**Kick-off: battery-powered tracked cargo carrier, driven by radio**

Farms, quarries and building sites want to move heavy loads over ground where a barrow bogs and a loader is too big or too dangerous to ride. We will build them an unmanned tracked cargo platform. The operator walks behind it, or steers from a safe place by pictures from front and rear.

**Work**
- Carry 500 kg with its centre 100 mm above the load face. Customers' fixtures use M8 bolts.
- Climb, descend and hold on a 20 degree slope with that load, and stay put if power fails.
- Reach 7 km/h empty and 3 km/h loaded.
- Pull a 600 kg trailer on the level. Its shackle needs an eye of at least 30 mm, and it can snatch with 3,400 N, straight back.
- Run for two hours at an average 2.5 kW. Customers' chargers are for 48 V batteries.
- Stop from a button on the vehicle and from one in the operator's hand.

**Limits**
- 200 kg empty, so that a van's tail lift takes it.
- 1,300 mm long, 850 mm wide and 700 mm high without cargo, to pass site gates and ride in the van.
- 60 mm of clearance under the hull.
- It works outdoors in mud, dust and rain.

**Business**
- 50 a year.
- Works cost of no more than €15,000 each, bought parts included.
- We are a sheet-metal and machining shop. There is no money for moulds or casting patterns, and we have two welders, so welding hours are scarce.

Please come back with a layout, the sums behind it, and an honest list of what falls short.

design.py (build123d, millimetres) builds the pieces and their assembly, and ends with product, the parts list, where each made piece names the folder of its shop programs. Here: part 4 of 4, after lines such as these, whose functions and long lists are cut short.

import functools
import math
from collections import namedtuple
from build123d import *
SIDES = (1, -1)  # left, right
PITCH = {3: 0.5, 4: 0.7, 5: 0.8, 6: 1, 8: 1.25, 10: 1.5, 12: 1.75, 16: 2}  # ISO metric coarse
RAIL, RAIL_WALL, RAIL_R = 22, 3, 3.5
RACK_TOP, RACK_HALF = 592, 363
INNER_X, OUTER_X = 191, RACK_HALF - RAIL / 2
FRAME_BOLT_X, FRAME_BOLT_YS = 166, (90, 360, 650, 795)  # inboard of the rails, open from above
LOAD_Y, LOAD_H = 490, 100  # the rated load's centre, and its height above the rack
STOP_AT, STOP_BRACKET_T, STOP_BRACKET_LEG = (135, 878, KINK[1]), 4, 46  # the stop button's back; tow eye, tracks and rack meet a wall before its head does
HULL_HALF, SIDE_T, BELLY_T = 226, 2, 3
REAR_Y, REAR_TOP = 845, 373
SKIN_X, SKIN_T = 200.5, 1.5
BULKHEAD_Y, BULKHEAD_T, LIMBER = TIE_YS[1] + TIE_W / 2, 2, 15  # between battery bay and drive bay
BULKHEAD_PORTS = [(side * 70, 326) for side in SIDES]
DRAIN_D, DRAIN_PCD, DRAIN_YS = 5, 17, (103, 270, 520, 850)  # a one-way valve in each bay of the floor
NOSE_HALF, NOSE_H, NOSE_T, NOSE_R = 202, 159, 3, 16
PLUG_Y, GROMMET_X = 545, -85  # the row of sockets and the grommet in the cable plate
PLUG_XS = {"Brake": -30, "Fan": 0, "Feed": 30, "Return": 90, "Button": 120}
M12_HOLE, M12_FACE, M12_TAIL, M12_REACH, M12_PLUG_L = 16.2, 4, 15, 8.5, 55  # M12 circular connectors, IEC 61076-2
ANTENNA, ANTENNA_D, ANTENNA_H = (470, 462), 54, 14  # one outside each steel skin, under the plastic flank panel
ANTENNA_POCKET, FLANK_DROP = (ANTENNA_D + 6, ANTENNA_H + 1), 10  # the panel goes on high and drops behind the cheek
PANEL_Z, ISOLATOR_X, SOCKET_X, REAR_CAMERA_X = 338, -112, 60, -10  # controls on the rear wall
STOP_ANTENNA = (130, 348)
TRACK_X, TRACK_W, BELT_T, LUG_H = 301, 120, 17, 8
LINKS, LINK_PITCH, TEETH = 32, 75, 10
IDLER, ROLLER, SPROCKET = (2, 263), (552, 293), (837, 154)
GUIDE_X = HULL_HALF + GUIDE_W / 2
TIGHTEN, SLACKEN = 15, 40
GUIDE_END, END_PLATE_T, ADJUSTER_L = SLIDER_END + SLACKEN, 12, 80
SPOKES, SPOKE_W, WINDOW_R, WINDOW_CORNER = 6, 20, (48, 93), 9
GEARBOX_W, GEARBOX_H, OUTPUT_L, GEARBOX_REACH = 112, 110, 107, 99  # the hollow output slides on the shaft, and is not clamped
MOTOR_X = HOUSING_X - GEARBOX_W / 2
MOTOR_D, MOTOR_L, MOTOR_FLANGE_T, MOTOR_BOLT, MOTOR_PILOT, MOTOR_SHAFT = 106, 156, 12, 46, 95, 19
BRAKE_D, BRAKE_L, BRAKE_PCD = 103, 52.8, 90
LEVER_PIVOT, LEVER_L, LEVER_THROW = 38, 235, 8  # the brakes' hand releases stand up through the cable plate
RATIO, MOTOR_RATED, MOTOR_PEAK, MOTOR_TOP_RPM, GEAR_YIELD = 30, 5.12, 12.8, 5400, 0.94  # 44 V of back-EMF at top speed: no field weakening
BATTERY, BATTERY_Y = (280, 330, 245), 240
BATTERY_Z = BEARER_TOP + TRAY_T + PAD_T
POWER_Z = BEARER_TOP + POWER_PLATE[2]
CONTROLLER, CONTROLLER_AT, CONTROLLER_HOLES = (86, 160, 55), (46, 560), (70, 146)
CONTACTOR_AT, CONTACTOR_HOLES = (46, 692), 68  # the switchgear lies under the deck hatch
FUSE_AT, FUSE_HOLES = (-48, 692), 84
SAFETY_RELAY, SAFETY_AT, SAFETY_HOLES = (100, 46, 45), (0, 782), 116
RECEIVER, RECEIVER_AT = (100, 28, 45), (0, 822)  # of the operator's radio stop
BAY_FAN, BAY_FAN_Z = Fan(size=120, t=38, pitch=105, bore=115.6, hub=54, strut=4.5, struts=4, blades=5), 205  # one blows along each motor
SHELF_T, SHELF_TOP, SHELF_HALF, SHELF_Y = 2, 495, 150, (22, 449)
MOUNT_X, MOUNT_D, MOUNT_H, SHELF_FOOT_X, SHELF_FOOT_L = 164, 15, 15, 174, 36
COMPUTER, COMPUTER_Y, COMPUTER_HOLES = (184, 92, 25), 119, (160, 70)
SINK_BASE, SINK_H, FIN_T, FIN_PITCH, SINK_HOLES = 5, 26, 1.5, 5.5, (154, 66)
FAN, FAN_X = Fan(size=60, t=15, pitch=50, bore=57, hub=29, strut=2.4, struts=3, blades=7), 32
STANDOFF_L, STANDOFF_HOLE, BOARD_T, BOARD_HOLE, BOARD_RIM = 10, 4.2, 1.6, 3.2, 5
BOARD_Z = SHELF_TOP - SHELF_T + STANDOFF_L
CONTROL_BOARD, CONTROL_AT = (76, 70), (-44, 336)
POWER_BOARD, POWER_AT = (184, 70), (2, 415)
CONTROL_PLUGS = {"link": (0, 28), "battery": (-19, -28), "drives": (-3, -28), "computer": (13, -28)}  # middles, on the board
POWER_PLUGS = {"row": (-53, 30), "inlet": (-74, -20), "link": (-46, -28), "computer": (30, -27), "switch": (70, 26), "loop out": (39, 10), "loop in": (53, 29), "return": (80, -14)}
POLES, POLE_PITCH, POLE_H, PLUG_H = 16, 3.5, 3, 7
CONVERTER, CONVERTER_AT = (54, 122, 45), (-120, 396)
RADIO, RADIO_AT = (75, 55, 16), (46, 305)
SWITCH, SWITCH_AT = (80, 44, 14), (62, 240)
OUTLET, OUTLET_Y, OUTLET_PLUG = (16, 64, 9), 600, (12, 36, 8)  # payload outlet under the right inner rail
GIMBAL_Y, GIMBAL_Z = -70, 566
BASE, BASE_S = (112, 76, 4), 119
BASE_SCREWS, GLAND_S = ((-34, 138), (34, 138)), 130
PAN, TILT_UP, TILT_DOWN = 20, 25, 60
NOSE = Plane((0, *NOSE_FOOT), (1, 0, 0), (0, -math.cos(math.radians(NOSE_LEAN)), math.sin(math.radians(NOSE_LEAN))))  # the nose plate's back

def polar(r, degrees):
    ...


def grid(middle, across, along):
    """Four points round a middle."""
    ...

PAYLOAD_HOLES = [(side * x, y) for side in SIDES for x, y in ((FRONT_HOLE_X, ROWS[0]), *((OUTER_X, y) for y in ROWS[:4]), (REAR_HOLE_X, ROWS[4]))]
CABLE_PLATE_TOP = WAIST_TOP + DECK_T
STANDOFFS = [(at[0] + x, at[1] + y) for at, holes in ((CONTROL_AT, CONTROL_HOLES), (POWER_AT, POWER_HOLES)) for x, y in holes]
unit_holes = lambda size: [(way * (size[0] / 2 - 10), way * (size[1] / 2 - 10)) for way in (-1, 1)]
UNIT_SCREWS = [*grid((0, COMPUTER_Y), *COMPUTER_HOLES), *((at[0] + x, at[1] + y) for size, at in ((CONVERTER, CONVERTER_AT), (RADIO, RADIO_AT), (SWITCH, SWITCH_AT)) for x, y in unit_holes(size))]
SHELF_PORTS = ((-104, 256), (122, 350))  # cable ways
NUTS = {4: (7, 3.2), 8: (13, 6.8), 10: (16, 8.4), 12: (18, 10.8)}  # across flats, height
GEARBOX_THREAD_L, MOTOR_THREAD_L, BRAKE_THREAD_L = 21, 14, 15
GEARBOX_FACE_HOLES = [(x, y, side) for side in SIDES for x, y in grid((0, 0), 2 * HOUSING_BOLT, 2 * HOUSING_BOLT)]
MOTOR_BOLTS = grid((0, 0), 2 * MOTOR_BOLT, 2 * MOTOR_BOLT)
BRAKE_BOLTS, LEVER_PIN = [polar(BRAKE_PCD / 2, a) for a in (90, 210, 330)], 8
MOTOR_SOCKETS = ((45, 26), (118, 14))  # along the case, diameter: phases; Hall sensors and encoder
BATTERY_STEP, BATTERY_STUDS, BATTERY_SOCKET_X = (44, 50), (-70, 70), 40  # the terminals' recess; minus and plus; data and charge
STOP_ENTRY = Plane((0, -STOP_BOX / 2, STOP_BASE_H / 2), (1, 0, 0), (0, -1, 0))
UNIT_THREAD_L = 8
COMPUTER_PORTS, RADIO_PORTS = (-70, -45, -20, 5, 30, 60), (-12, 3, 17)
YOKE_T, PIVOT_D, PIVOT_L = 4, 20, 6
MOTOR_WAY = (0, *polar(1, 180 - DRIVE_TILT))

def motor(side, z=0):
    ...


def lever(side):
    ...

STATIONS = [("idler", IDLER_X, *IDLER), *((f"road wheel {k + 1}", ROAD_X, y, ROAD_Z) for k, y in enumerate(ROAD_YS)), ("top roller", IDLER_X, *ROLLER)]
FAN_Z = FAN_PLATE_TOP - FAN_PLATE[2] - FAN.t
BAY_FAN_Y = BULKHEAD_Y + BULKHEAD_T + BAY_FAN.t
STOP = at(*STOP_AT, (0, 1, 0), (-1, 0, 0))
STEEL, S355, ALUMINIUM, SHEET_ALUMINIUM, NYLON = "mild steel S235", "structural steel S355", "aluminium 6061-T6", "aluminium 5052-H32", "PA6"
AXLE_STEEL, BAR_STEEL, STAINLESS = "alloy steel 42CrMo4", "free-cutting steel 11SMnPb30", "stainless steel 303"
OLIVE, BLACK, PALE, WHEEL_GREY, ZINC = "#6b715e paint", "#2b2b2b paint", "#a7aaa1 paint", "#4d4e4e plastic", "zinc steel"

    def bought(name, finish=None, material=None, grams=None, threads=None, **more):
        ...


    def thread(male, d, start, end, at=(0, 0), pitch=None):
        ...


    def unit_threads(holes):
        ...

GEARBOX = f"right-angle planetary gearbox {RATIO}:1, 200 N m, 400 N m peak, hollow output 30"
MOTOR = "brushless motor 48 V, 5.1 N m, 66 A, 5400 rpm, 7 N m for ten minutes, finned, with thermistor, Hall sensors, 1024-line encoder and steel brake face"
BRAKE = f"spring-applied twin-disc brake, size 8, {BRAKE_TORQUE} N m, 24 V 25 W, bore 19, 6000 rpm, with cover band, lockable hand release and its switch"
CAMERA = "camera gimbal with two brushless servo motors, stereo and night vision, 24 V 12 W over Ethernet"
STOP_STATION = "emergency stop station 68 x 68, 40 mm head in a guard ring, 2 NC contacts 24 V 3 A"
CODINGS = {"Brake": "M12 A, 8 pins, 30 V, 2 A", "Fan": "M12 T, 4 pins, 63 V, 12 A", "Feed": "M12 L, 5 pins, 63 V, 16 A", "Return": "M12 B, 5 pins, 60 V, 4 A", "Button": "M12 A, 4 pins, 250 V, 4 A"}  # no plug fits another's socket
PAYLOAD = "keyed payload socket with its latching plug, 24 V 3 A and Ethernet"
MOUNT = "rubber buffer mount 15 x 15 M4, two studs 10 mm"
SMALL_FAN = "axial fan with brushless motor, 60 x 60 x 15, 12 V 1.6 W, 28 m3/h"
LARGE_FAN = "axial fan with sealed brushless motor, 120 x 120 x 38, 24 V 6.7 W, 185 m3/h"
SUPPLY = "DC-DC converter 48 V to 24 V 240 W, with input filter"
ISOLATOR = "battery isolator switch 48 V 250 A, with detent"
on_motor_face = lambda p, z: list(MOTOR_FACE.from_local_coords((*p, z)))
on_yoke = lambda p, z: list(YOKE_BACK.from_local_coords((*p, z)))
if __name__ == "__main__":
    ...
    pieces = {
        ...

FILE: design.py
        "Track": bought(f"endless rubber track {TRACK_W} x {LINK_PITCH} x {LINKS}, aramid cord", "#36383b rubber", "rubber", 7800),
        "Gearbox case": bought(GEARBOX, "grey paint", "aluminium A356", 3200, [
            *(thread(False, 10, side * GEARBOX_W / 2, side * (GEARBOX_W / 2 - GEARBOX_THREAD_L), (x, y)) for x, y, side in GEARBOX_FACE_HOLES),
            *({**thread(False, 8, 0, 0), "from": on_motor_face(p, 0), "to": on_motor_face(p, -MOTOR_THREAD_L)} for p in MOTOR_BOLTS)]),
        "Gearbox output": bought(GEARBOX, "steel", AXLE_STEEL, 900),
        "Gearbox input": bought(GEARBOX, "steel", AXLE_STEEL, 650),
        "Motor stator": bought(MOTOR, "black paint", ALUMINIUM, 4000, [thread(False, 5, MOTOR_L, MOTOR_L - BRAKE_THREAD_L, p) for p in BRAKE_BOLTS]),
        "Motor rotor": bought(MOTOR, "steel", "steel C45", 1600),
        "Brake body": bought(BRAKE, ZINC, STEEL, 1018),
        "Brake plate": bought(BRAKE, "steel", STEEL, 348),
        "Brake middle plate": bought(BRAKE, "steel", STEEL, 168),
        "Brake rotor": bought(BRAKE, "black", "steel C45", 245),
        "Brake seal": bought(BRAKE, "black rubber", "rubber NBR", 16),
        "Brake lever": bought(BRAKE, ZINC, STEEL, 190),
        "Bay fan frame": bought(LARGE_FAN, "black plastic", "PBT-GF30", 180),
        "Bay fan rotor": bought(LARGE_FAN, "#2e2f30 plastic", "PBT-GF30", 124),
        "Battery": bought("lithium iron phosphate battery 48 V 105 Ah, with protection board (BMS), thermistors, 250 A fuse, fused charge port, CAN and two handles", "#23272b paint", STEEL, 35000),
        "Motor controller": bought("sealed brushless motor controller 48 V, 100 A, 200 A peak, CAN, encoder input, quick-stop input, safe torque off", "#3c3f42 paint", ALUMINIUM, 1000),
        "Contactor": bought("sealed contactor 48 V 200 A with precharge and mirror contact, coil 24 V 4 W", "black plastic", "PA6-GF30", 430),
        "Fuse block": bought("sealed fuse block 58 V with terminal boots, main fuse 150 A, auxiliary fuse 10 A", "black plastic", "PA6-GF30", 190),
        "Safety relay": bought("sealed safety relay 24 V 2.5 W, two channels, monitored start, guided contacts 5 A DC-13: three instant, three delayed 0.5 s", "yellow plastic", "PA6-GF30", 320),
        "Stop receiver": bought("sealed safety radio receiver 865 MHz for a wireless emergency stop, PL d, 24 V 2 W, two guided contacts, sold with its hand-held button", "yellow plastic", "PA6-GF30", 180),
        "Stop button base": bought(STOP_STATION, "grey plastic", "ABS", 71, [{**thread(False, 16, 0, 0, pitch=1.5), "from": list(STOP_ENTRY.origin), "to": list(STOP_ENTRY.from_local_coords((0, 0, -8)))}]),
        "Stop button lid": bought(STOP_STATION, "yellow plastic", "ABS", 54),
        "Stop button collar": bought(STOP_STATION, "black plastic", NYLON, 14),
        "Stop button head": bought(STOP_STATION, "red plastic", NYLON, 14),
        "Isolator body": bought(ISOLATOR, "black plastic", "PA6-GF30", 210, [thread(True, 24, 0, 14, pitch=1.5)]),
        "Isolator key": bought(ISOLATOR, "red plastic", NYLON, 8),
        "Charge socket": bought("keyed charge socket 60 V 30 A, 2 poles, M24", "black plastic", "PA6-GF30", 40, [thread(True, 24, 0, -26, pitch=1.5)]),
        "Rear camera": bought("rear camera, 150 degrees, 24 V 2 W over Ethernet, M20", "black paint", ALUMINIUM, 45, [thread(True, 20, 0, -22, pitch=1.5)]),
        "Antenna": bought("low-profile antenna 2.4 GHz 3 dBi, M16 stud", "black plastic", "ABS", 60, [thread(True, 16, 0, -14, pitch=1.5)]),
        "Stop antenna": bought("low-profile antenna 865 MHz 2 dBi, M16 stud", "black plastic", "ABS", 60, [thread(True, 16, 0, -14, pitch=1.5)]),
        "Panel nut": bought("panel nut M24 x 1.5", "nickel", "brass C360", 10, [thread(False, 24, 0, 4, pitch=1.5)]),
        "Camera nut": bought("panel nut M20 x 1.5", "nickel", "brass C360", 5, [thread(False, 20, 0, 3, pitch=1.5)]),
        **dict.fromkeys(("Antenna nut", "Socket nut"), bought("panel nut M16 x 1.5", "nickel", "brass C360", 3, [thread(False, 16, 0, 2.8, pitch=1.5)])),
        **{f"{name} socket": bought(f"circular connector {code}, panel, front mount", "nickel", "brass C360", 21, [
            thread(True, 16, 0, -M12_TAIL, pitch=1.5), thread(False, 12, M12_FACE, M12_FACE - M12_REACH - 0.5, pitch=1)]) for name, code in CODINGS.items()},
        **{f"{name} plug": bought(f"circular cable plug {code}, straight", "black plastic", NYLON, 23, [thread(True, 12, 0, M12_REACH, pitch=1)]) for name, code in CODINGS.items()},
        "Mount foot": bought(MOUNT, ZINC, ZINC, 2.9, [thread(True, 4, 0, -10)]),
        "Mount rubber": bought(MOUNT, "black rubber", "rubber", 2.4, flexible=True),
        "Mount top": bought(MOUNT, ZINC, ZINC, 2.9, [thread(True, 4, MOUNT_H, MOUNT_H + 10)]),
        "Computer": bought("embedded computer 24 V 40 W, Ethernet and CAN", "#55585a paint", ALUMINIUM, 560, [
            *unit_threads(grid((0, 0), *COMPUTER_HOLES)), *(thread(False, 3, COMPUTER[2], COMPUTER[2] - UNIT_THREAD_L, p) for p in grid((0, 0), *SINK_HOLES))]),
        "Fan frame": bought(SMALL_FAN, "black plastic", "PBT-GF30", 24),
        "Fan rotor": bought(SMALL_FAN, "#2e2f30 plastic", "PBT-GF30", 17),
        "Converter case": bought(SUPPLY, "#c9cac2 paint", ALUMINIUM, 340, unit_threads(unit_holes(CONVERTER))),
        "Converter terminals": bought(SUPPLY, "#27408b plastic", NYLON, 15),
        "Converter filter": bought(SUPPLY, "#2a2b2c plastic", NYLON, 45),
        "Radio": bought("radio modem 2.4 GHz with two diversity antenna ports, 24 V 5 W over Ethernet", "aluminium", ALUMINIUM, 90, unit_threads(unit_holes(RADIO))),
        "Network switch": bought("Ethernet switch, 5 ports with power, 24 V 3 W", "#2f3133 paint", ALUMINIUM, 70, unit_threads(unit_holes(SWITCH))),
        "Payload outlet": bought(PAYLOAD, "black plastic", "PA6-GF30", 13),
        "Outlet plug": bought(PAYLOAD, "black plastic", "PA6-GF30", 6),
        "Gimbal yoke": bought(CAMERA, "#222222 paint", ALUMINIUM, 190, [{**thread(False, 4, 0, 0), "from": on_yoke(p, 0), "to": on_yoke(p, YOKE_T + 2)} for p in BASE_SCREWS]),
        "Gimbal cradle": bought(CAMERA, "#4a4b4b paint", ALUMINIUM, 130),
        "Gimbal head": bought(CAMERA, "#4a4b4b paint", ALUMINIUM, 210),
        "Main lens": bought(CAMERA, "#151a17 plastic", "glass", 3),
        "Stereo lens": bought(CAMERA, "#2c3a22 plastic", "glass", 1.3),
    }

    # ---- Bodies and joints
    def of(name, *numbers):
        return [f"{name}-{n}" for n in numbers]

    def each(name, count, batch=0):
        return of(name, *range(batch * count + 1, (batch + 1) * count + 1))

    def one(batch, *names):
        return [f"{name}-{batch + 1}" for name in names]

    def hinge(name, on, place, axis, **more):
        return {"name": name, "type": "hinge", "on": on, "moves": name, "at": list(place), "axis": list(axis), **more}

    HANDS = list(enumerate(zip(("left", "right"), SIDES)))
    TYRES = [[*one(k, "Idler wheel"), *each("Road wheel", 3, k), *one(k, "Top roller")] for k in range(2)]
    TURN = 360 / PITCH[12]  # degrees of the tension bolt for a millimetre
    BACKED_OFF = TURN * (ADJUSTER_L - SLACKEN - END_PLATE_T - NUTS[12][1])
    bodies, joins, joints, stops, couples, followers, drives = {"hull": ["Belly plate-1"]}, [], [], [], [], [], []
    for k, (hand, side) in HANDS:
        track, rotor, slide, bolt, nut, release = (f"{hand} {name}" for name in ("track", "rotor", "tensioner", "tension bolt", "lock nut", "brake release"))
        bodies[track] = [*one(k, "Drive shaft", "Gearbox key", "Hub key", "Sprocket hub", "Sprocket", "Gearbox output", "Shaft spacer"), *each("Sprocket bolt", SPOKES, k), *each("Sprocket bush", SPOKES, k),
                         *one(k, "End washer", "Shaft screw", "Shaft circlip", "Drive bearing inner", "Roller bearing inner")]
        bodies[rotor] = one(k, "Motor rotor", "Gearbox input", "Brake rotor")
        bodies[slide] = [*one(k, "Slider", "Idler axle"), *one(5 * k, "Wheel spacer"), *each("Wheel bearing inner", 2, 5 * k), *one(4 * k, "Cone washer", "Wheel screw")]
        bodies[bolt], bodies[nut], bodies[release] = one(k, "Tension bolt"), one(k, "Lock nut"), one(k, "Brake lever")
        screw_axis = {"type": "screw", "at": [side * GUIDE_X, GUIDE_END, IDLER[1]], "axis": [0, 1, 0], "pitch": PITCH[12]}
        joints += [
            hinge(track, "hull", (side * TRACK_X, *SPROCKET), (1, 0, 0)),
            hinge(rotor, "hull", motor(side).position, Vector(*MOTOR_WAY) * -side),
            hinge(release, "hull", lever(side).position, (1, 0, 0), range=[0, LEVER_THROW], holds_by=one(k, "Brake lever", "Brake body")),
            {"name": bolt, "on": "hull", "moves": bolt, **screw_axis, "range": [-TURN * TIGHTEN, TURN * SLACKEN], "after": {nut: BACKED_OFF}, "holds_by": one(k, "Lock nut", "Guide end")},
            {"name": nut, "on": bolt, "moves": nut, **screw_axis, "range": [0, BACKED_OFF]},
            {"name": slide, "type": "slide", "on": "hull", "moves": slide, "at": [side * GUIDE_X, *IDLER], "axis": [0, 1, 0], "range": [-TIGHTEN, SLACKEN]},  # the last of the take-up is for a track that has stretched; the track is drawn new
        ]
        followers.append({"joint": slide, "between": one(k, "Slider", "Tension bolt"), "toward": 1})  # not a spring but the track's pull keeps it on the bolt
        stops.append({"joint": slide, "at": SLACKEN, "between": one(k, "Slider", "Guide end")})  # the bolt itself has no stop, and can be screwed right out with its nut
        couples.append({"follows": rotor, "drive": track, "ratio": RATIO, "between": one(k, "Gearbox input", "Gearbox output"), "unit": True})
        drives.append({"joint": track, "by": one(k, "Motor stator", "Motor rotor"), "rated": round(MOTOR_RATED * RATIO * GEAR_YIELD), "peak": round(MOTOR_PEAK * RATIO * GEAR_YIELD, -1), "speed": 6 * MOTOR_TOP_RPM / RATIO, "brake": True})
        for j, (station, _, y, z) in enumerate(STATIONS):
            name, n = f"{hand} {station}", 5 * k + j
            bodies[name] = [TYRES[k][j], *one(n, "Wheel sleeve", "Wheel circlip", "Sleeve circlip", "Inner wheel seal", "Outer wheel seal"), *each("Wheel bearing outer", 2, n)]
            joints.append(hinge(name, "hull" if j else slide, (side * TRACK_X, y, z), (1, 0, 0)))
            couples.append({"follows": name, "drive": track, "between": [TYRES[k][j], *one(k, "Sprocket")], "belt": f"Track-{k + 1}"})
            joins += [[*one(n, "Wheel sleeve"), other, "press"] for other in (TYRES[k][j], *each("Wheel bearing outer", 2, n), *one(n, "Inner wheel seal", "Outer wheel seal"))]
        bodies[f"{hand} fan"] = one(k, "Fan rotor")
        joints.append(hinge(f"{hand} fan", "hull", (side * FAN_X, COMPUTER_Y, FAN_Z), (0, 0, 1)))
        drives.append({"joint": f"{hand} fan", "by": one(k, "Fan frame", "Fan rotor"), "rated": 0.002, "peak": 0.004, "speed": 6 * 4200})
        bodies[f"{hand} bay fan"] = one(k, "Bay fan rotor")
        joints.append(hinge(f"{hand} bay fan", "hull", (side * MOTOR_X, BAY_FAN_Y, BAY_FAN_Z), (0, -1, 0)))
        drives.append({"joint": f"{hand} bay fan", "by": one(k, "Bay fan frame", "Bay fan rotor"), "rated": 0.015, "peak": 0.03, "speed": 6 * 2800})
        joins.append([*one(k, "Idler axle", "Slider"), "press"])
        joins += [[*one(k, "Bearing housing"), other, "press"] for other in one(k, "Shaft seal", "Drive bearing outer", "Roller bearing outer")]
    bodies |= {"tilt": ["Gimbal cradle-1"], "pan": ["Gimbal head-1", "Main lens-1", *each("Stereo lens", 2)], "stop button": ["Stop button head-1"], "isolator": ["Isolator key-1"]}
    joints += [
        hinge("tilt", "hull", (0, GIMBAL_Y, GIMBAL_Z), (1, 0, 0), range=[-TILT_UP, TILT_DOWN]),
        hinge("pan", "tilt", (0, GIMBAL_Y, GIMBAL_Z), (0, 0, 1), range=[-PAN, PAN]),
        {"name": "stop button", "type": "slide", "on": "hull", "moves": "stop button", "at": list(STOP_AT), "axis": [0, -1, 0], "range": [0, 5], "holds_by": ["Stop button head-1", "Stop button collar-1"]},
        hinge("isolator", "hull", (ISOLATOR_X, REAR_Y, PANEL_Z), (0, 1, 0), range=[0, 90], holds_by=["Isolator key-1", "Isolator body-1"]),
    ]
    drives += [
        {"joint": "tilt", "by": ["Gimbal yoke-1", "Gimbal cradle-1"], "rated": 0.1, "peak": 0.2, "speed": 90},
        {"joint": "pan", "by": ["Gimbal cradle-1", "Gimbal head-1"], "rated": 0.06, "peak": 0.12, "speed": 90},
    ]

    # ---- Welds, pressed fasteners, glue and grommets
    def joined(how, piece, *others):
        return [[piece, other, how] for other in others]

    HULL_SIDES, FRAME_BOLTS = ("Left hull side-1", "Right hull side-1"), len(FRAME_BOLT_YS)
    joins += joined("weld", "Belly plate-1", *HULL_SIDES, "Nose frame-1", *each("Waist rail", 2), *each("Axle tube", 3), *each("Axle block", 6), *each("Plate post", 6), *each("Doubler", 2), *each("Drive plate", 2), "Bulkhead-1")
    joins += joined("weld", "Tow bar-1", "Belly plate-1", *HULL_SIDES, "Tow boss-1")
    joins += joined("weld", "Battery tray-1", *each("Axle tube", 2)) + joined("weld", "Bulkhead-1", "Cross tie-2") + joined("weld", "Stop bracket-1", "Upper rear post-1", "Lower rear post-1")
    for k, wall in enumerate(HULL_SIDES):
        joins += joined("weld", wall, *one(k, "Upper skin", "Rear cheek", "Waist rail", "Doubler", "Drive plate"), *each("Axle block", 3, k), "Bulkhead-1")
        joins += [[block, holder, "weld"] for block, holder in zip(each("Axle block", 3, k), each("Axle tube", 3))]
        joins += joined("weld", f"Upper skin-{k + 1}", "Nose frame-1")
        joins += joined("weld", f"Waist rail-{k + 1}", *each("Cross tie", 2), *one(k, "Rack pin", "Doubler"), *each("Rack lug", FRAME_BOLTS, k), *each("Deck lug", 2, k))
        joins += joined("weld", f"Cross tie-{k + 1}", *each("Tie bush", 2, k)) + joined("weld", f"Battery bearer-{k + 1}", *each("Axle tube", 2))
        joins += [[sleeve, holder, "weld"] for sleeve, holder in zip(each("Rack sleeve", 6, k), ("Front rail-1", "Front rail-1", *one(k, "Side rail") * 3, "Rear rail-1"))]
        joins += [[keeper, holder, "weld"] for keeper, holder in zip(each("Skin keeper", 3, k), each("Outrigger", 3, k))]
        joins += joined("glue", f"Battery strap-{k + 1}", *one(k, "Strap pad"))
        joins += joined("weld", f"Tension guide-{k + 1}", *one(k, "Track beam", "Guide end"))
        joins += joined("weld", "Front rail-1", *one(k, "Rail cap", "Side rail", "Inner rail"), *one(5 * k, "Post"))
        joins += joined("weld", "Rear rail-1", *one(k, "Corner rail", "Inner rail", "Weld nut"))
        joins += joined("weld", f"Side rail-{k + 1}", *one(k, "Corner rail"), *each("Outrigger", 3, k))
        joins += joined("weld", f"Inner rail-{k + 1}", *each("Cross rail", 3), *each("Outrigger", 3, k), *each("Post", 5, k)[1:], *one(k, "Upper rear post"))
        joins += joined("weld", f"Foot rail-{k + 1}", *each("Post", 5, k), *one(k, "Lower rear post", "Foot cap"), *each("Rack ear", FRAME_BOLTS, k))
        joins += joined("weld", f"Upper rear post-{k + 1}", *one(k, "Lower rear post"))
    joins += joined("press", "Belly plate-1", *each("Deck nut", 2), *each("Hood nut", 2)) + joined("press", "Shelf-1", *each("Standoff", len(STANDOFFS)))
    joins += joined("glue", "Battery tray-1", "Battery pad-1") + joined("glue", "Belly plate-1", "Vent mat-1")
    joins += [[rib, holder, "weld"] for rib, holder in zip(each("Cross rib", 3), each("Cross rail", 3))]
    joins += joined("snap", "Cable plate-1", "Grommet-1") + joined("snap", "Shelf-1", *of("Grommet", 2, 3), "Slot grommet-1")
    joins += joined("snap", "Bulkhead-1", *of("Grommet", 4, 5)) + joined("snap", "Belly plate-1", *each("Drain valve", len(DRAIN_YS)))

    # ---- Order of assembly
    ABOVE, BELOW, AHEAD, BEHIND = (0, 0, 1), (0, 0, -1), (0, -1, 0), (0, 1, 0)
    NOSE_OUT, NOSE_IN = tuple(NOSE.z_dir), tuple(-NOSE.z_dir)

    def put(names, way=None, travel=None, **more):
        return {"put": [names] if isinstance(names, str) else list(names), **({"from": list(way), "travel": travel} if way else {}), **more}

    def reached(names, *moves):
        """Fitted from inside the open hull: out along these moves, then up."""
        return put(names, path=[*map(list, moves), [0, 0, 560]])

    def group(name, *steps):
        return {"group": name, "steps": list(steps)}

    def both(name, count, way, travel):
        """The same step on the left and on the right; way 1 comes from outboard."""
        return [put(each(name, count, k), (way * side, 0, 0), travel) for k, (_, side) in HANDS]

    def bearing(kind, n):
        return of(f"{kind} bearing inner", n) + of(f"{kind} bearing outer", n)

    def bushed(name, bush, count, k):
        return group(f"{name} {k + 1}", put(one(k, name)), put(each(bush, count, k), ABOVE, 40))

    order = [put("Belly plate-1"), put(each("Deck nut", 2), BELOW, 20), put(each("Hood nut", 2), AHEAD, 20), put(of("Plate post", 5, 6), BEHIND, 20)]
    for n in range(3):
        order += [group(f"axle tube {n + 1}", put(one(n, "Axle tube")), *(put(one(3 * k + n, "Axle block"), (side, 0, 0), 20) for k, (_, side) in HANDS)), put(f"@axle tube {n + 1}", ABOVE, 400)]
    order += [put([*each("Battery bearer", 2), *each("Plate post", 4), "Bulkhead-1"], ABOVE, 400), put("Battery tray-1", ABOVE, 400)]
    for k, (hand, side) in HANDS:
        order += [group(f"{hand} wall", put(HULL_SIDES[k]), put(one(k, "Waist rail"), (-side, 0, 0), 60), put([*each("Deck lug", 2, k), *each("Rack lug", FRAME_BOLTS, k), *one(k, "Doubler")], (-side, 0, 0), 60),
                        put(one(k, "Rear cheek"), (side, 0, 0), 20), put(one(k, "Upper skin"), ABOVE, 100)),
                  put(f"@{hand} wall", (side, 0, 0), 90), reached(one(k, "Drive plate"), (-side * 100, 0, 0), (0, -100, 0))]
    order += [step for k in range(2) for step in (bushed("Cross tie", "Tie bush", 2, k), put(f"@Cross tie {k + 1}", ABOVE, 260))]
    order += [group("tow bar", put("Tow bar-1"), put("Tow boss-1", BEHIND, 40)), put("@tow bar", BEHIND, 40), put("Nose frame-1", ABOVE, 170), put(each("Rack pin", 2), ABOVE, 260)]
    order += [put(each("Drain valve", len(DRAIN_YS)), BELOW, 20), put(of("Grommet", 4, 5), AHEAD, 30)]
    for k, (hand, side) in HANDS:
        outboard, inboard = (side, 0, 0), (-side, 0, 0)
        order += [
            group(f"{hand} slider", put(one(k, "Slider")), put(one(k, "Idler axle"), inboard, 120)),
            group(f"{hand} adjuster", put(one(k, "Tension bolt")), put(one(k, "Lock nut"), AHEAD, 60)),
            group(f"{hand} beam", put(one(k, "Track beam")), put(one(k, "Tension guide"), outboard, 40), put(one(k, "Guide end"), outboard, 40),
                  put(f"@{hand} slider", AHEAD, 160), put(f"@{hand} adjuster", path=[[0, 57, 0], [side * 40, 0, 0]])),
            put(f"@{hand} beam", outboard, 60), put(each("Beam screw", 3, k), outboard, 60), reached(each("Beam nut", 3, k), (-side * 110, 0, 0), (0, 110, 0)),
            put([*each("Road axle", 3, k), *one(k, "Roller axle")], outboard, 70),
            reached(one(k, "Axle nut"), (-side * 85, 0, 0)),
            put(each("Guard post", 3, k), outboard, 130), reached(each("Post screw", 3, k), (-side * 90, 0, 0)),
            group(f"{hand} shaft", put(one(k, "Drive shaft")), put(bearing("Roller", k + 1), inboard, 180), put(one(k, "Shaft spacer", "Housing spacer"), inboard, 170),
                  put(bearing("Drive", k + 1), inboard, 150), put(one(k, "Shaft circlip"), inboard, 130)),
            group(f"{hand} housing", put(one(k, "Bearing housing")), put(f"@{hand} shaft", outboard, 200), put(one(k, "Drive circlip"), outboard, 70), put(one(k, "Shaft seal"), outboard, 60),
                  put(one(k, "Gearbox key"), ABOVE, 80), put(one(k, "Housing gasket"), outboard, 120)),
            reached(f"@{hand} housing", (-side * 112, 0, 0), (0, -90, 60), (-side * 60, 0, 0)), put(each("Keep screw", 2, k), outboard, 140),
            group(f"{hand} geared motor", put(one(k, "Gearbox case", "Gearbox output", "Gearbox input")), put(one(k, "Motor stator", "Motor rotor"), MOTOR_WAY, 60), put(each("Motor screw", 4, k), MOTOR_WAY, 170),
                  put(one(k, "Brake body", "Brake plate", "Brake middle plate", "Brake rotor", "Brake seal", "Brake lever"), MOTOR_WAY, 40), put(each("Brake screw", 3, k), MOTOR_WAY, 80)),
        ]
    for k, (hand, side) in HANDS:
        outboard, inboard = (side, 0, 0), (-side, 0, 0)
        order += [
            reached(f"@{hand} geared motor", (-side * 130, 0, 0), (0, -66, 20)), put(each("Housing screw", 4, k), outboard, 140),
            put(one(k, "Hub key"), ABOVE, 30), put(one(k, "Sprocket hub"), outboard, 80), put(one(k, "End washer"), outboard, 40), put(one(k, "Shaft screw"), outboard, 60),
            put(one(k, "Sprocket"), outboard, 80), put(each("Sprocket bush", SPOKES, k), outboard, 60), put(each("Sprocket bolt", SPOKES, k), outboard, 70),
        ]
        for j, tyre in enumerate(TYRES[k]):
            n = 5 * k + j
            order += [group(f"wheel {n + 1}", put(tyre), put(one(n, "Wheel sleeve"), inboard, 100), put(one(n, "Outer wheel seal"), inboard, 100), put(bearing("Wheel", 2 * n + 2), inboard, 100),
                            put(one(n, "Wheel spacer"), inboard, 90), put(bearing("Wheel", 2 * n + 1), inboard, 40), put(one(n, "Wheel circlip"), inboard, 30),
                            put(one(n, "Inner wheel seal"), inboard, 30), put(one(n, "Sleeve circlip"), inboard, 20)), put(f"@wheel {n + 1}", outboard, 110)]
        order += [
            put([*each("Cone washer", 4, k), *one(k, "Roller cap")], outboard, 30), put(each("Wheel screw", 4, k), outboard, 40), put(one(k, "Track"), outboard, 140),
            put(f"{hand.title()} guard carrier-1", outboard, 30), put(each("Carrier screw", 3, k), outboard, 40),
            put(one(k, "Guard plate"), outboard, 30), put([*each("Guard screw", 4, k), *one(k, "Roller screw")], outboard, 40),
        ]
    order += [
        put("Tow eye-1", BEHIND, 40),
        *(reached(one(k, "Bay fan frame", "Bay fan rotor"), (0, 15, 0), (-side * 130, 0, 0)) for k, (_, side) in HANDS),
        *(step for k, (_, side) in HANDS for step in (reached(each("Bay fan screw", 4, k), (0, -90, 0), (-side * 90, 0, 0)), reached(each("Fan nut", 4, k + 2), (0, 18, 0), (-side * 130, 0, 0)))),
        group("power plate", put("Power plate-1"), put([*each("Motor controller", 2), "Contactor-1", "Fuse block-1", "Safety relay-1", "Stop receiver-1"], ABOVE, 30), put(each("Power screw", 16), ABOVE, 80)),
        put("@power plate", ABOVE, 520), put(each("Plate screw", 4), ABOVE, 520),
        reached(["Isolator body-1", "Isolator key-1"], (0, -50, 0), (20, 0, 0)), put("Panel nut-1", BEHIND, 140),
        put(["Charge socket-1", "Rear camera-1", "Stop antenna-1"], BEHIND, 140), put(["Panel nut-2", "Camera nut-1", "Antenna nut-3"], AHEAD, 30),
        put("Vent mat-1", BEHIND, 170), put("Vent hood-1", BEHIND, 180), put(each("Hood screw", 4), BEHIND, 180),
        put("Battery pad-1", ABOVE, 520), put("Battery-1", ABOVE, 520),
        *(step for k in range(2) for step in (group(f"strap {k + 1}", put(one(k, "Battery strap")), put(one(k, "Strap pad"), BELOW, 260)), put(f"@strap {k + 1}", ABOVE, 520))),
        put(each("Strap screw", 4), ABOVE, 520),
        group("cable plate", put("Cable plate-1"), put(["Grommet-1", *(f"{name} socket-1" for name in PLUG_XS)], ABOVE, 30), put(each("Socket nut", len(PLUG_XS)), BELOW, 30)),
        put("@cable plate", ABOVE, 240), put(each("Deck screw", 2), ABOVE, 240),
        *(put(one(n, "Mount foot", "Mount rubber", "Mount top"), ABOVE, 240) for n in range(4)),
        group("cooler", put("Fan plate-1"), *(put(one(k, "Fan frame", "Fan rotor"), BELOW, 20) for k in range(2)), put(each("Fan screw", 8), ABOVE, 30), put(each("Fan nut", 8), BELOW, 15),
              put(each("Fan arch", 2), BELOW, 30), put(each("Arch screw", 4, 1), ABOVE, 15)),
        group("shelf", put("Shelf-1"), put(each("Standoff", len(STANDOFFS)), BELOW, 120), put(of("Grommet", 2, 3), ABOVE, 40), put("Slot grommet-1", AHEAD, 20),
              put(["Computer-1", "Radio-1", "Network switch-1"], ABOVE, 40), put(["Converter case-1", "Converter terminals-1", "Converter filter-1"], ABOVE, 40), put(each("Unit screw", len(UNIT_SCREWS)), BELOW, 120),
              put("Heat sink-1", ABOVE, 30), put(each("Sink screw", 4), ABOVE, 40), put("@cooler", ABOVE, 70), put(each("Arch screw", 4), BELOW, 120),
              put(["Control board-1", "Power board-1"], ABOVE, 80), put(each("Board screw", len(STANDOFFS)), ABOVE, 80)),
        put("@shelf", ABOVE, 220), put(each("Shelf nut", 4), ABOVE, 220),
        group("rack", put("Front rail-1"), *both("Rail cap", 1, 1, 10), put([*each("Side rail", 2), *each("Inner rail", 2)], BEHIND, 30), put([*each("Cross rail", 3), *each("Outrigger", 6)], ABOVE, 30),
              put(each("Corner rail", 2), ABOVE, 30), put("Rear rail-1", ABOVE, 30), put(each("Rack sleeve", len(PAYLOAD_HOLES)), ABOVE, 30),
              put([*each("Post", 10), *each("Upper rear post", 2), *each("Weld nut", 2), *each("Skin keeper", 6), *each("Cross rib", 3)], BELOW, 30),
              put(each("Lower rear post", 2), BELOW, 130), put(each("Foot rail", 2), BELOW, 30), put(each("Foot cap", 2), BEHIND, 130), *both("Rack ear", FRAME_BOLTS, -1, 30), put("Stop bracket-1", (-1, 0, 0), 30),
              put("Stop button base-1", BEHIND, 110), put(each("Stop screw", 4), BEHIND, 110), put("Stop gland-1", BELOW, 30), put(["Stop button lid-1", "Stop button collar-1", "Stop button head-1"], BEHIND, 110),
              put(["Payload outlet-1", "Outlet plug-1"], path=[[0, 0, -20], [40, 0, 0]]), put(each("Outlet screw", 2), BELOW, 30)),
        put("@rack", path=[[0, 0, 20], [0, 20, 0], [0, 0, 230]]), put(each("Frame bolt", 2 * FRAME_BOLTS), ABOVE, 240), put([f"{name} plug-1" for name in PLUG_XS], ABOVE, 260),
        *both("Antenna", 1, 1, 170), *(reached(one(k, "Antenna nut"), (-side * 32, 0, 0)) for k, (_, side) in HANDS),
        *(put(f"{hand.title()} flank panel-1", path=[[0, 0, FLANK_DROP], [side * 170, 0, 0]]) for _, (hand, side) in HANDS),
        *(reached(each("Flank screw", 3, k), (-side * 45, 0, 0)) for k, (_, side) in HANDS),
        put("Rear deck-1", path=[[0, 0, 25], [0, 420, 0]]), put(of("Deck screw", 3, 4, 5, 6), ABOVE, 240),
        group("nose", put("Gimbal base-1"), put("Nose plate-1", NOSE_IN, 20), put("Cable gland-1", NOSE_IN, 30),
              put(["Gimbal yoke-1", "Gimbal cradle-1", *bodies["pan"]], NOSE_OUT, 40), put(each("Gimbal screw", 2), NOSE_IN, 40)),
        put("@nose", NOSE_OUT, 100), put(each("Nose screw", 6), NOSE_OUT, 100),
    ]

    # ---- Wiring
    def lead(d, finish, *points):
        ways = [(Vector(*b) - Vector(*a)).normalized() for a, b in zip(points, points[1:])]
        return {"d": d, "finish": finish, "through": [["hull", list(p), list((u + v).normalized())] for p, u, v in zip(points, [ways[0], *ways], [*ways, ways[-1]])]}

    def end(place, way, reach):
        """A terminal and the straight run that leaves it."""
        return [place, tuple(Vector(*place) + Vector(*way) * reach)]

    def stud(at, dx, dy, high, reach=30):
        return end((at[0] + dx, at[1] + dy, POWER_Z + high), ABOVE, reach)

    def plug(at, place, reach=10):
        return end((at[0] + place[0], at[1] + place[1], BOARD_Z + BOARD_T + PLUG_H), ABOVE, reach)

    def pole(n):
        return end((POWER_AT[0] + POWER_PLUGS["row"][0] + (n - (POLES + 1) / 2) * POLE_PITCH, POWER_AT[1] + POWER_BOARD[1] / 2 - 1, BOARD_Z + BOARD_T + POLE_H), BEHIND, 22)

    def through(hole, z, dx, dy, reach=14):
        return [(hole[0] + dx, hole[1] + dy, z + way * reach) for way in (1, -1)]

    def bulkhead(side, dx, dz):
        return [(side * BULKHEAD_PORTS[0][0] + dx, BULKHEAD_Y + dy, BULKHEAD_PORTS[0][1] + dz) for dy in (-6, 8)]

    def controller(side, dx, dy, high=CONTROLLER[2], reach=30):
        return stud((side * CONTROLLER_AT[0], CONTROLLER_AT[1]), dx, dy, high, reach)

    def socket(side, n, dx=0, dy=0, reach=10):
        return [tuple((motor(side, MOTOR_SOCKETS[n][0] + dy) * Pos(dx, MOTOR_D / 2 + 22 + up)).position) for up in (0, reach)]

    def brake(side, dx, dy, reach):
        return end(tuple((motor(side, MOTOR_L + BRAKE_L) * Pos(-side * dx, dy)).position), MOTOR_WAY, reach)

    def port(side, n, reach=14):
        return end((SWITCH_AT[0] + side * (SWITCH[0] / 2 + 3), SWITCH_AT[1] + 14 * n, SHELF_TOP + 7), (side, 0, 0), reach)

    def computer(n, reach=16):
        return end((COMPUTER_PORTS[n], COMPUTER_Y + COMPUTER[1] / 2 + 4, SHELF_TOP + 12), BEHIND, reach)

    RED, DARK, ORANGE, GREY, YELLOW = "#a02a22 rubber", "black rubber", "#c8684a rubber", "#77797b rubber", "#c9a227 rubber"
    STEP_Z, BATTERY_REAR = BATTERY_Z + BATTERY[2] - BATTERY_STEP[1], BATTERY_Y + BATTERY[1] / 2
    battery_stud = lambda n, high=17: end((BATTERY_STUDS[n], BATTERY_REAR - 16, STEP_Z + high), BEHIND, 12)
    battery_socket = lambda side: end((side * BATTERY_SOCKET_X, BATTERY_REAR - BATTERY_STEP[0] + 12, STEP_Z + 18), BEHIND, 6)
    isolator = lambda side: end((ISOLATOR_X + side * 15, REAR_Y - BELLY_T - 54, PANEL_Z), AHEAD, 30)
    inlet = lambda dx: end((CONVERTER_AT[0] + dx, CONVERTER_AT[1] - CONVERTER[1] / 2 + 0.5, SHELF_TOP + 31), AHEAD, 25)
    outlet = lambda dy: end((-INNER_X, OUTLET_Y + dy, RACK_TOP - RAIL - OUTLET[2] - OUTLET_PLUG[2]), BELOW, 8)
    radio = lambda n, reach: end((RADIO_AT[0] + RADIO[0] / 2 + 4, RADIO_AT[1] + RADIO_PORTS[n], SHELF_TOP + 7), (1, 0, 0), reach)
    antenna = lambda side: end((side * (SKIN_X + SKIN_T - 14), *ANTENNA), (-side, 0, 0), 12)
    relay = lambda dx, dy=0: stud(SAFETY_AT, dx, dy, SAFETY_RELAY[2], 20)
    receiver = lambda dx: stud(RECEIVER_AT, dx, 0, RECEIVER[2], 20)
    boot = lambda name: end((PLUG_XS[name], PLUG_Y, CABLE_PLATE_TOP + M12_FACE - M12_REACH + M12_PLUG_L), ABOVE, 25)
    tail = lambda name, dx=0, dy=0: end((PLUG_XS[name] + dx, PLUG_Y + dy, CABLE_PLATE_TOP - M12_TAIL), BELOW, 12)
    bay_fan = lambda side: end((side * (MOTOR_X - 40), BAY_FAN_Y - 6, BAY_FAN_Z + BAY_FAN.size / 2), ABOVE, 10)
    stop_lead = [tuple((STOP * STOP_ENTRY.location * Pos(0, 0, z)).position) for z in (-8, 25, 29)]
    deck = lambda dx, dy: through((GROMMET_X, PLUG_Y), CABLE_PLATE_TOP, dx, dy, 22)
    shelf = lambda n, dx, dy: through(SHELF_PORTS[n], SHELF_TOP, dx, dy, 8)
    cables = [
        # 25 mm2: battery, isolator, main fuse, contactor
        lead(11, RED, *battery_stud(1), *bulkhead(1, 3, 7), (35, 610, 333), (-75, 706, 333), *isolator(1)[::-1]),
        lead(11, RED, *isolator(-1), (-95, 712, 322), *stud(FUSE_AT, 14, 24, 42, 70)[::-1]),
        lead(11, RED, *stud(FUSE_AT, 14, -24, 42, 4), (3, 618, 301), (44, 679, 302), *stud(CONTACTOR_AT, -13, 0, 72, 4)[::-1]),
        # 16 mm2 to each controller
        lead(9, RED, *stud(CONTACTOR_AT, 13, 0, 72, 32), (20, 604, 298), *controller(-1, 22, -48, reach=40)[::-1]),
        lead(9, RED, *stud(CONTACTOR_AT, 13, 0, 72, 8), (75, 582, 263), *controller(1, 22, -48, reach=33)[::-1]),
        lead(9, DARK, *battery_stud(0), *bulkhead(-1, -5, 6), (-74, 505, 300), *controller(-1, -22, -48, reach=60)[::-1]),
        lead(9, DARK, *battery_stud(0, 22), *bulkhead(-1, 5, 8), (-23, 513, 305), *controller(1, -22, -48, reach=45)[::-1]),
        # 16 mm2 phases, and the leads of Hall sensors, encoders and thermistors
        *(lead(9, ORANGE, *controller(side, side * 24 * n, 48, reach=56), (side * (120 + 5 * n), 670 - 20 * n, 307 - 25 * n), *socket(side, 0, *polar(7, 90 - side * (73 + 120 * n)), 4)[::-1]) for side in SIDES for n in (-1, 0, 1)),
        *(lead(6, GREY, *controller(side, side * 16, 0, 53, 70), (side * 128, 614, 321), *socket(side, 1, reach=10)[::-1]) for side in SIDES),
        # pigtails of shelf and rack: they are wired on the bench, and plug into the cable plate
        lead(6, DARK, *pole(3.5), (-60, 508, 508), *boot("Brake")[::-1]),
        lead(5, DARK, *pole(7.5), (-41, 500, 508), *boot("Fan")[::-1]),
        lead(6, YELLOW, *pole(11.5), (-14, 522, 503), *boot("Feed")[::-1]),
        lead(4, DARK, *plug(POWER_AT, POWER_PLUGS["return"], 8), (87, 396, 532), (101, 382, 536), *shelf(1, 0, 9), (118, 375, 472), (93, 526, 464), *boot("Return")[::-1]),
        lead(6, YELLOW, *stop_lead, (135, 870, 404), (150, 780, 420), (134, 640, 445), (122, 564, 464), *boot("Button")[::-1]),
        # brakes, contactor coil and the drive bay's fans
        lead(4, DARK, *tail("Brake", -4, -2), (-53, 531, 307), (-123, 515, 243), *brake(-1, 25, 25, 8)[::-1]),
        lead(4, DARK, *tail("Brake", 4, -2), (-15, 539, 325), (121, 514, 241), *brake(1, 25, 25, 8)[::-1]),
        lead(4, DARK, *tail("Brake", 0, 4), (6, 602, 231), (41, 644, 169), *end((CONTACTOR_AT[0], CONTACTOR_AT[1] - 27, POWER_Z + 35), AHEAD, 4)[::-1]),
        lead(4, DARK, *tail("Fan", -3), (-10, 538, 332), (-102, 493, 300), *bay_fan(-1)[::-1]),
        lead(4, DARK, *tail("Fan", 3), (13, 540, 330), (107, 490, 291), *bay_fan(1)[::-1]),
        # stop circuit: the button to the radio stop's receiver, both in series to the safety relay, and the receiver's antenna
        lead(6, YELLOW, *tail("Button"), (72, 543, 275), (50, 733, 302), *receiver(12)[::-1]),
        lead(5, YELLOW, *receiver(-36), (-18, 809, 210), *relay(0, 12)[::-1]),
        lead(3, DARK, *receiver(36), (124, 808, 339), *end((STOP_ANTENNA[0], REAR_Y - 14, STOP_ANTENNA[1]), AHEAD, 12)[::-1]),
        # safety relay: its supply and the coils' feed, their return, the contactor's mirror contact, the controllers' quick stops and enables, the hand releases' switches
        lead(6, YELLOW, *tail("Feed"), (25, 565, 309), (-9, 765, 218), *relay(-12)[::-1]),
        lead(4, YELLOW, *tail("Return"), (98, 575, 305), (19, 750, 224), *relay(0, -12)[::-1]),
        lead(4, YELLOW, *end((CONTACTOR_AT[0], CONTACTOR_AT[1] + 27, POWER_Z + 35), BEHIND, 16), (36, 771, 207), *relay(12)[::-1]),
        *(lead(4, YELLOW, *relay(side * 24), (side * 15, 650, 275), *controller(side, side * 6, 0, 53, 40)[::-1]) for side in SIDES),
        *(lead(4, YELLOW, *relay(side * 36), (side * 90, 732, 227), (side * 86, 510, 196), (side * 110, 504, 208), *brake(side, 35, 5, 5)[::-1]) for side in SIDES),
        # charger; the converter's supply, from behind the isolator through its fuse, and its output
        lead(8, DARK, *end((SOCKET_X, REAR_Y - 26, PANEL_Z), AHEAD, 40), (74, 599, 326), *bulkhead(1, -8, -2)[::-1], *battery_socket(1)[::-1]),
        lead(4, RED, *inlet(-2), *shelf(0, 4, 9), (-95, 330, 450), (-91, 513, 419), *deck(-6, 4), (-64, 640, 230), *stud(FUSE_AT, -12, -24, 42, 20)[::-1]),
        lead(4, DARK, *inlet(-14), *shelf(0, -5, 9), (-88, 345, 425), *end((BATTERY_STUDS[0], BATTERY_REAR - 20, STEP_Z + 26), ABOVE, 35)[::-1]),
        *(lead(3, colour, *end((CONVERTER_AT[0] + 7, CONVERTER_AT[1] + y, SHELF_TOP + 47), ABOVE, 4), (-103, CONVERTER_AT[1] + y, 557), *plug(POWER_AT, (POWER_PLUGS["inlet"][0] + dx, POWER_PLUGS["inlet"][1]), 29)[::-1]) for colour, dx, y in ((GREY, 2, 10.5), (DARK, -2, 1.5))),
        # board link, arming loop, supplies of computer and switch, fans
        lead(2.5, DARK, *plug(POWER_AT, POWER_PLUGS["link"], 7), (CONTROL_AT[0], 375.5, 528), *plug(CONTROL_AT, CONTROL_PLUGS["link"], 7)[::-1]),
        lead(2.5, DARK, *plug(POWER_AT, POWER_PLUGS["loop out"], 22), (48, 434, 540), *plug(POWER_AT, POWER_PLUGS["loop in"], 16)[::-1]),
        lead(4, DARK, *plug(POWER_AT, POWER_PLUGS["computer"], 4), (18, 364, 536), (0, 310, 502), (9, 225, 509), *computer(3)[::-1]),
        *(lead(2.5, ORANGE, *plug(POWER_AT, (POWER_PLUGS["switch"][0] + dx, POWER_PLUGS["switch"][1]), 19), (80 + dx, 476 - dx, 536), (110, 480 - 2 * dx, 529), (136 + dx, 452, 526), (142 + dx, 410, 509), (144 + dx, 260, 500), *port(1, -1 + dx / 14)[::-1]) for dx in (-2, 2)),
        *(lead(2.5, DARK, *end((side * FAN_X, COMPUTER_Y + FAN.size / 2, FAN_Z + 3), BEHIND, 8), (side * (FAN_X + 5), 167, 551), (side * (FAN_X + 14), 193, 535), *computer(n, 18)[::-1]) for side, n in ((-1, 0), (1, 5))),
        # CAN: computer, battery, both controllers
        lead(4, GREY, *plug(CONTROL_AT, CONTROL_PLUGS["computer"], 4), (-28, 290, 532), *computer(2)[::-1]),
        lead(4, GREY, *plug(CONTROL_AT, CONTROL_PLUGS["battery"], 4), (-88, 279, 540), *shelf(0, 9, 0), (-60, 345, 425), (-42, 406, 370), *battery_socket(-1)[::-1]),
        lead(4, GREY, *plug(CONTROL_AT, CONTROL_PLUGS["drives"], 4), (-71, 278, 540), *shelf(0, 3, -9), (-80, 324, 456), (-62, 425, 457), *deck(0, -7), *controller(-1, 5, 0, 53, 50)[::-1]),
        lead(4, GREY, *controller(-1, 15, 0, 53, 10), (0, CONTROLLER_AT[1], 215), *controller(1, -15, 0, 53, 10)[::-1]),
        # Ethernet, which also feeds the cameras and the radio, and the antennas' coax
        lead(5, DARK, *port(-1, -1, 4), (2, 213, 510), (6, 199, 517), *computer(4, 4)[::-1]),
        lead(6, DARK, *port(-1, 0, 30), (-80, 215, 501), (-126, 170, 501), (-126, 60, 505), (-40, 56, 532), *(tuple(NOSE.from_local_coords((0, GLAND_S, z))) for z in (-42, -24, NOSE_T + BASE[2]))),
        lead(5, DARK, *port(1, 1, 8), (128, 268, 504), *radio(0, 32)[::-1]),
        lead(5, DARK, *port(1, 0), (136, 254, 506), (138, 318, 538), *shelf(1, 6, 0), (125, 390, 446), (99, 441, 460), (-21, 520, 438), *deck(6, 4), (-65, 573, 333), (-26, 688, 343), *end((REAR_CAMERA_X, REAR_Y - 22, PANEL_Z), AHEAD, 40)[::-1]),
        lead(4, DARK, *radio(1, 5), (118, 326, 518), *shelf(1, 0, -8), (126, 382, 441), (146, 462, 461), *antenna(1)[::-1]),
        lead(4, DARK, *radio(2, 4), (111, 338, 514), *shelf(1, -7, 2), (61, 379, 442), (-100, 466, 461), *antenna(-1)[::-1]),
        # up the right wall to the payload outlet
        lead(4, ORANGE, *pole(15), (-22, 492, 504), (-24, 520, 484), (-61, 580, 452), (-155, 655, 418), (-189, 660, 438), (-191, 612, 522), *outlet(0)[::-1]),
        lead(3, DARK, *pole(16), (-17, 492, 504), (-18, 520, 482), (-54, 586, 446), (-150, 668, 412), (-189, 672, 438), (-191, 626, 520), *outlet(12)[::-1]),
        lead(4, GREY, *port(-1, 1, 30), (-76, 250, 528), *shelf(0, -7, -5), (-109, 318, 443), (-110, 500, 450), (-140, 590, 425), (-191, 592, 470), *outlet(-10)[::-1]),
    ]

    fans_at = lambda degrees: {f"{hand} {fan}": degrees for _, (hand, _) in HANDS for fan in ("fan", "bay fan")}

    product = {
        "name": "Tracked cargo UGV",
        "yearly": 50,
        "pieces": pieces,
        "bodies": bodies,
        "joins": joins,
        "joints": joints,
        "stops": stops,
        "couples": couples,
        "followers": followers,
        "drives": drives,
        "tools": [{"on": "Cross rail-2", "at": [0, LOAD_Y, RACK_TOP + LOAD_H], "payload_kg": 500}],
        "carries": [{"on": ["Front rail-1", *each("Inner rail", 2), *each("Cross rail", 3)], "newtons": 4905}],
        # Rails. 48 V: battery (105 A for an hour, its own 250 A fuse), isolator, 150 A fuse, contactor; it feeds the two controllers (100 A, 200 A peak each).
        #   48 V auxiliary: from the isolator through a 10 A fuse to the converter. 24 V, 10 A: converter to the power board, which fuses
        #   computer (2 A), switch (1 A), payload (3 A), stop circuit (2.4 A), bay fans (0.6 A) and control board. 3.3 V, 0.1 A: the control board's own regulator.
        # Track motors: a controller each, three phase leads (66 A, 165 A peak); Hall sensors, encoder and thermistor go to its signal socket.
        #   Their back-EMF stays under the battery's voltage, so opening the contactor at speed harms nothing. Laden, the controllers allow 3.5 km/h.
        #   Downhill they charge the battery; as it fills they slow the vehicle, and the brakes set before the battery's management refuses.
        # Brakes (1.04 A each) and contactor coil: clamped low-side switches on the power board, poles 1 to 6, commanded by the control board, through the brake plug.
        #   The safety relay breaks their feed (feed plug, poles 9 to 14) and, with a second contact, their return (return plug, on a header and a lead of its own),
        #   so no single short keeps the brakes off. The control board reads each contact, and doesn't restart unless it has seen them all open.
        # Stop button (button plug) and the operator's radio stop lie in series: two channels, checked for cross-shorts, into the safety relay. Loss of the radio is a stop.
        #   The relay's instant contacts start the controllers' quick stop, a ramp; after 0.5 s its delayed ones drop brakes, contactor and enables (category 1).
        #   Loss of power sets the brakes at once. It restarts only on a new command, with the contactor's mirror contact shut and both hand releases home.
        # Tilt sensor: on the control board, which limits slope, pull and speed to the load chart below.
        # Controllers and battery management: CAN from the control board. Computer's fans: its headers. Bay fans: poles 7 and 8 and the fan plug, on with the contactor.
        # Gimbal (its own drivers and angle sensors), rear camera and radio: 24 V and data from the Ethernet switch.
        "cables": cables,  # lugs, terminal boots, the plugs of boards and units and the ties between the leads are left out
        "rolls": {"along": [0, -1, 0], "wheels": [["left track", "Sprocket-1"], ["right track", "Sprocket-2"]]},  # it stands on the tracks, which the sprockets drive
        "order": order,  # a track is hooked over the sprocket and levered over the slackened idler, not pushed straight on
        "show": [
            {"move": {"tilt": TILT_DOWN, "pan": PAN}, "seconds": 1},
            {"move": {"roll": 750, "tilt": 0, "pan": 0, **fans_at(1440)}, "seconds": 2.5},
            {"move": {"tilt": -TILT_UP, "pan": -PAN, **fans_at(2160)}, "seconds": 1},
            {"move": {"roll": 0, "tilt": 0, "pan": 0, **fans_at(3600)}, "seconds": 2},
        ],
        # Its pull is 2,400 N continuously and 6,000 N at the peak; 500 kg up 25 degrees takes 192 N m a side, a ten-minute duty of the motors.
        # Load chart. The operator enters the load; until then the high one is assumed. The controller keeps 5 degrees inside the angle of overturning.
        #   500 kg, centre 100 above the rack at y 490: overturns at 31 degrees nose up and 30 nose down; 25 degrees allowed either way.
        #   500 kg, centre 200 above the rack at y 425: overturns at 31 and 24; 25 degrees allowed nose up and 19 nose down, so it backs down steeper slopes.
        #   Lighter loads in the same places have more margin; none may stand higher. Empty, it overturns at 57 and 49.
        #   Pull stays under what lifts the nose: with 500 kg on 25 degrees, standing takes 2,980 N, the limit is 3,600 N, and the nose lifts at 3,830 N.
        #   Downhill speed is 0.045 m/s for each degree of margin (0.22 m/s at the limit), at which even a dead stop doesn't overturn it.
        # The brakes hold 6,030 N: twice what 720 kg ask on 25 degrees, and enough for the 600 kg trailer on that slope.
        # The tow eye's load is a snatch of the 600 kg trailer, not a steady pull.
        "spec": {"grams": 200000, "volts": 48, "watts": 2500, "run_hours": 2, "loads": [{"on": "Tow eye-1", "newtons": 3400, "way": [0, 1, 0]}]},
    }
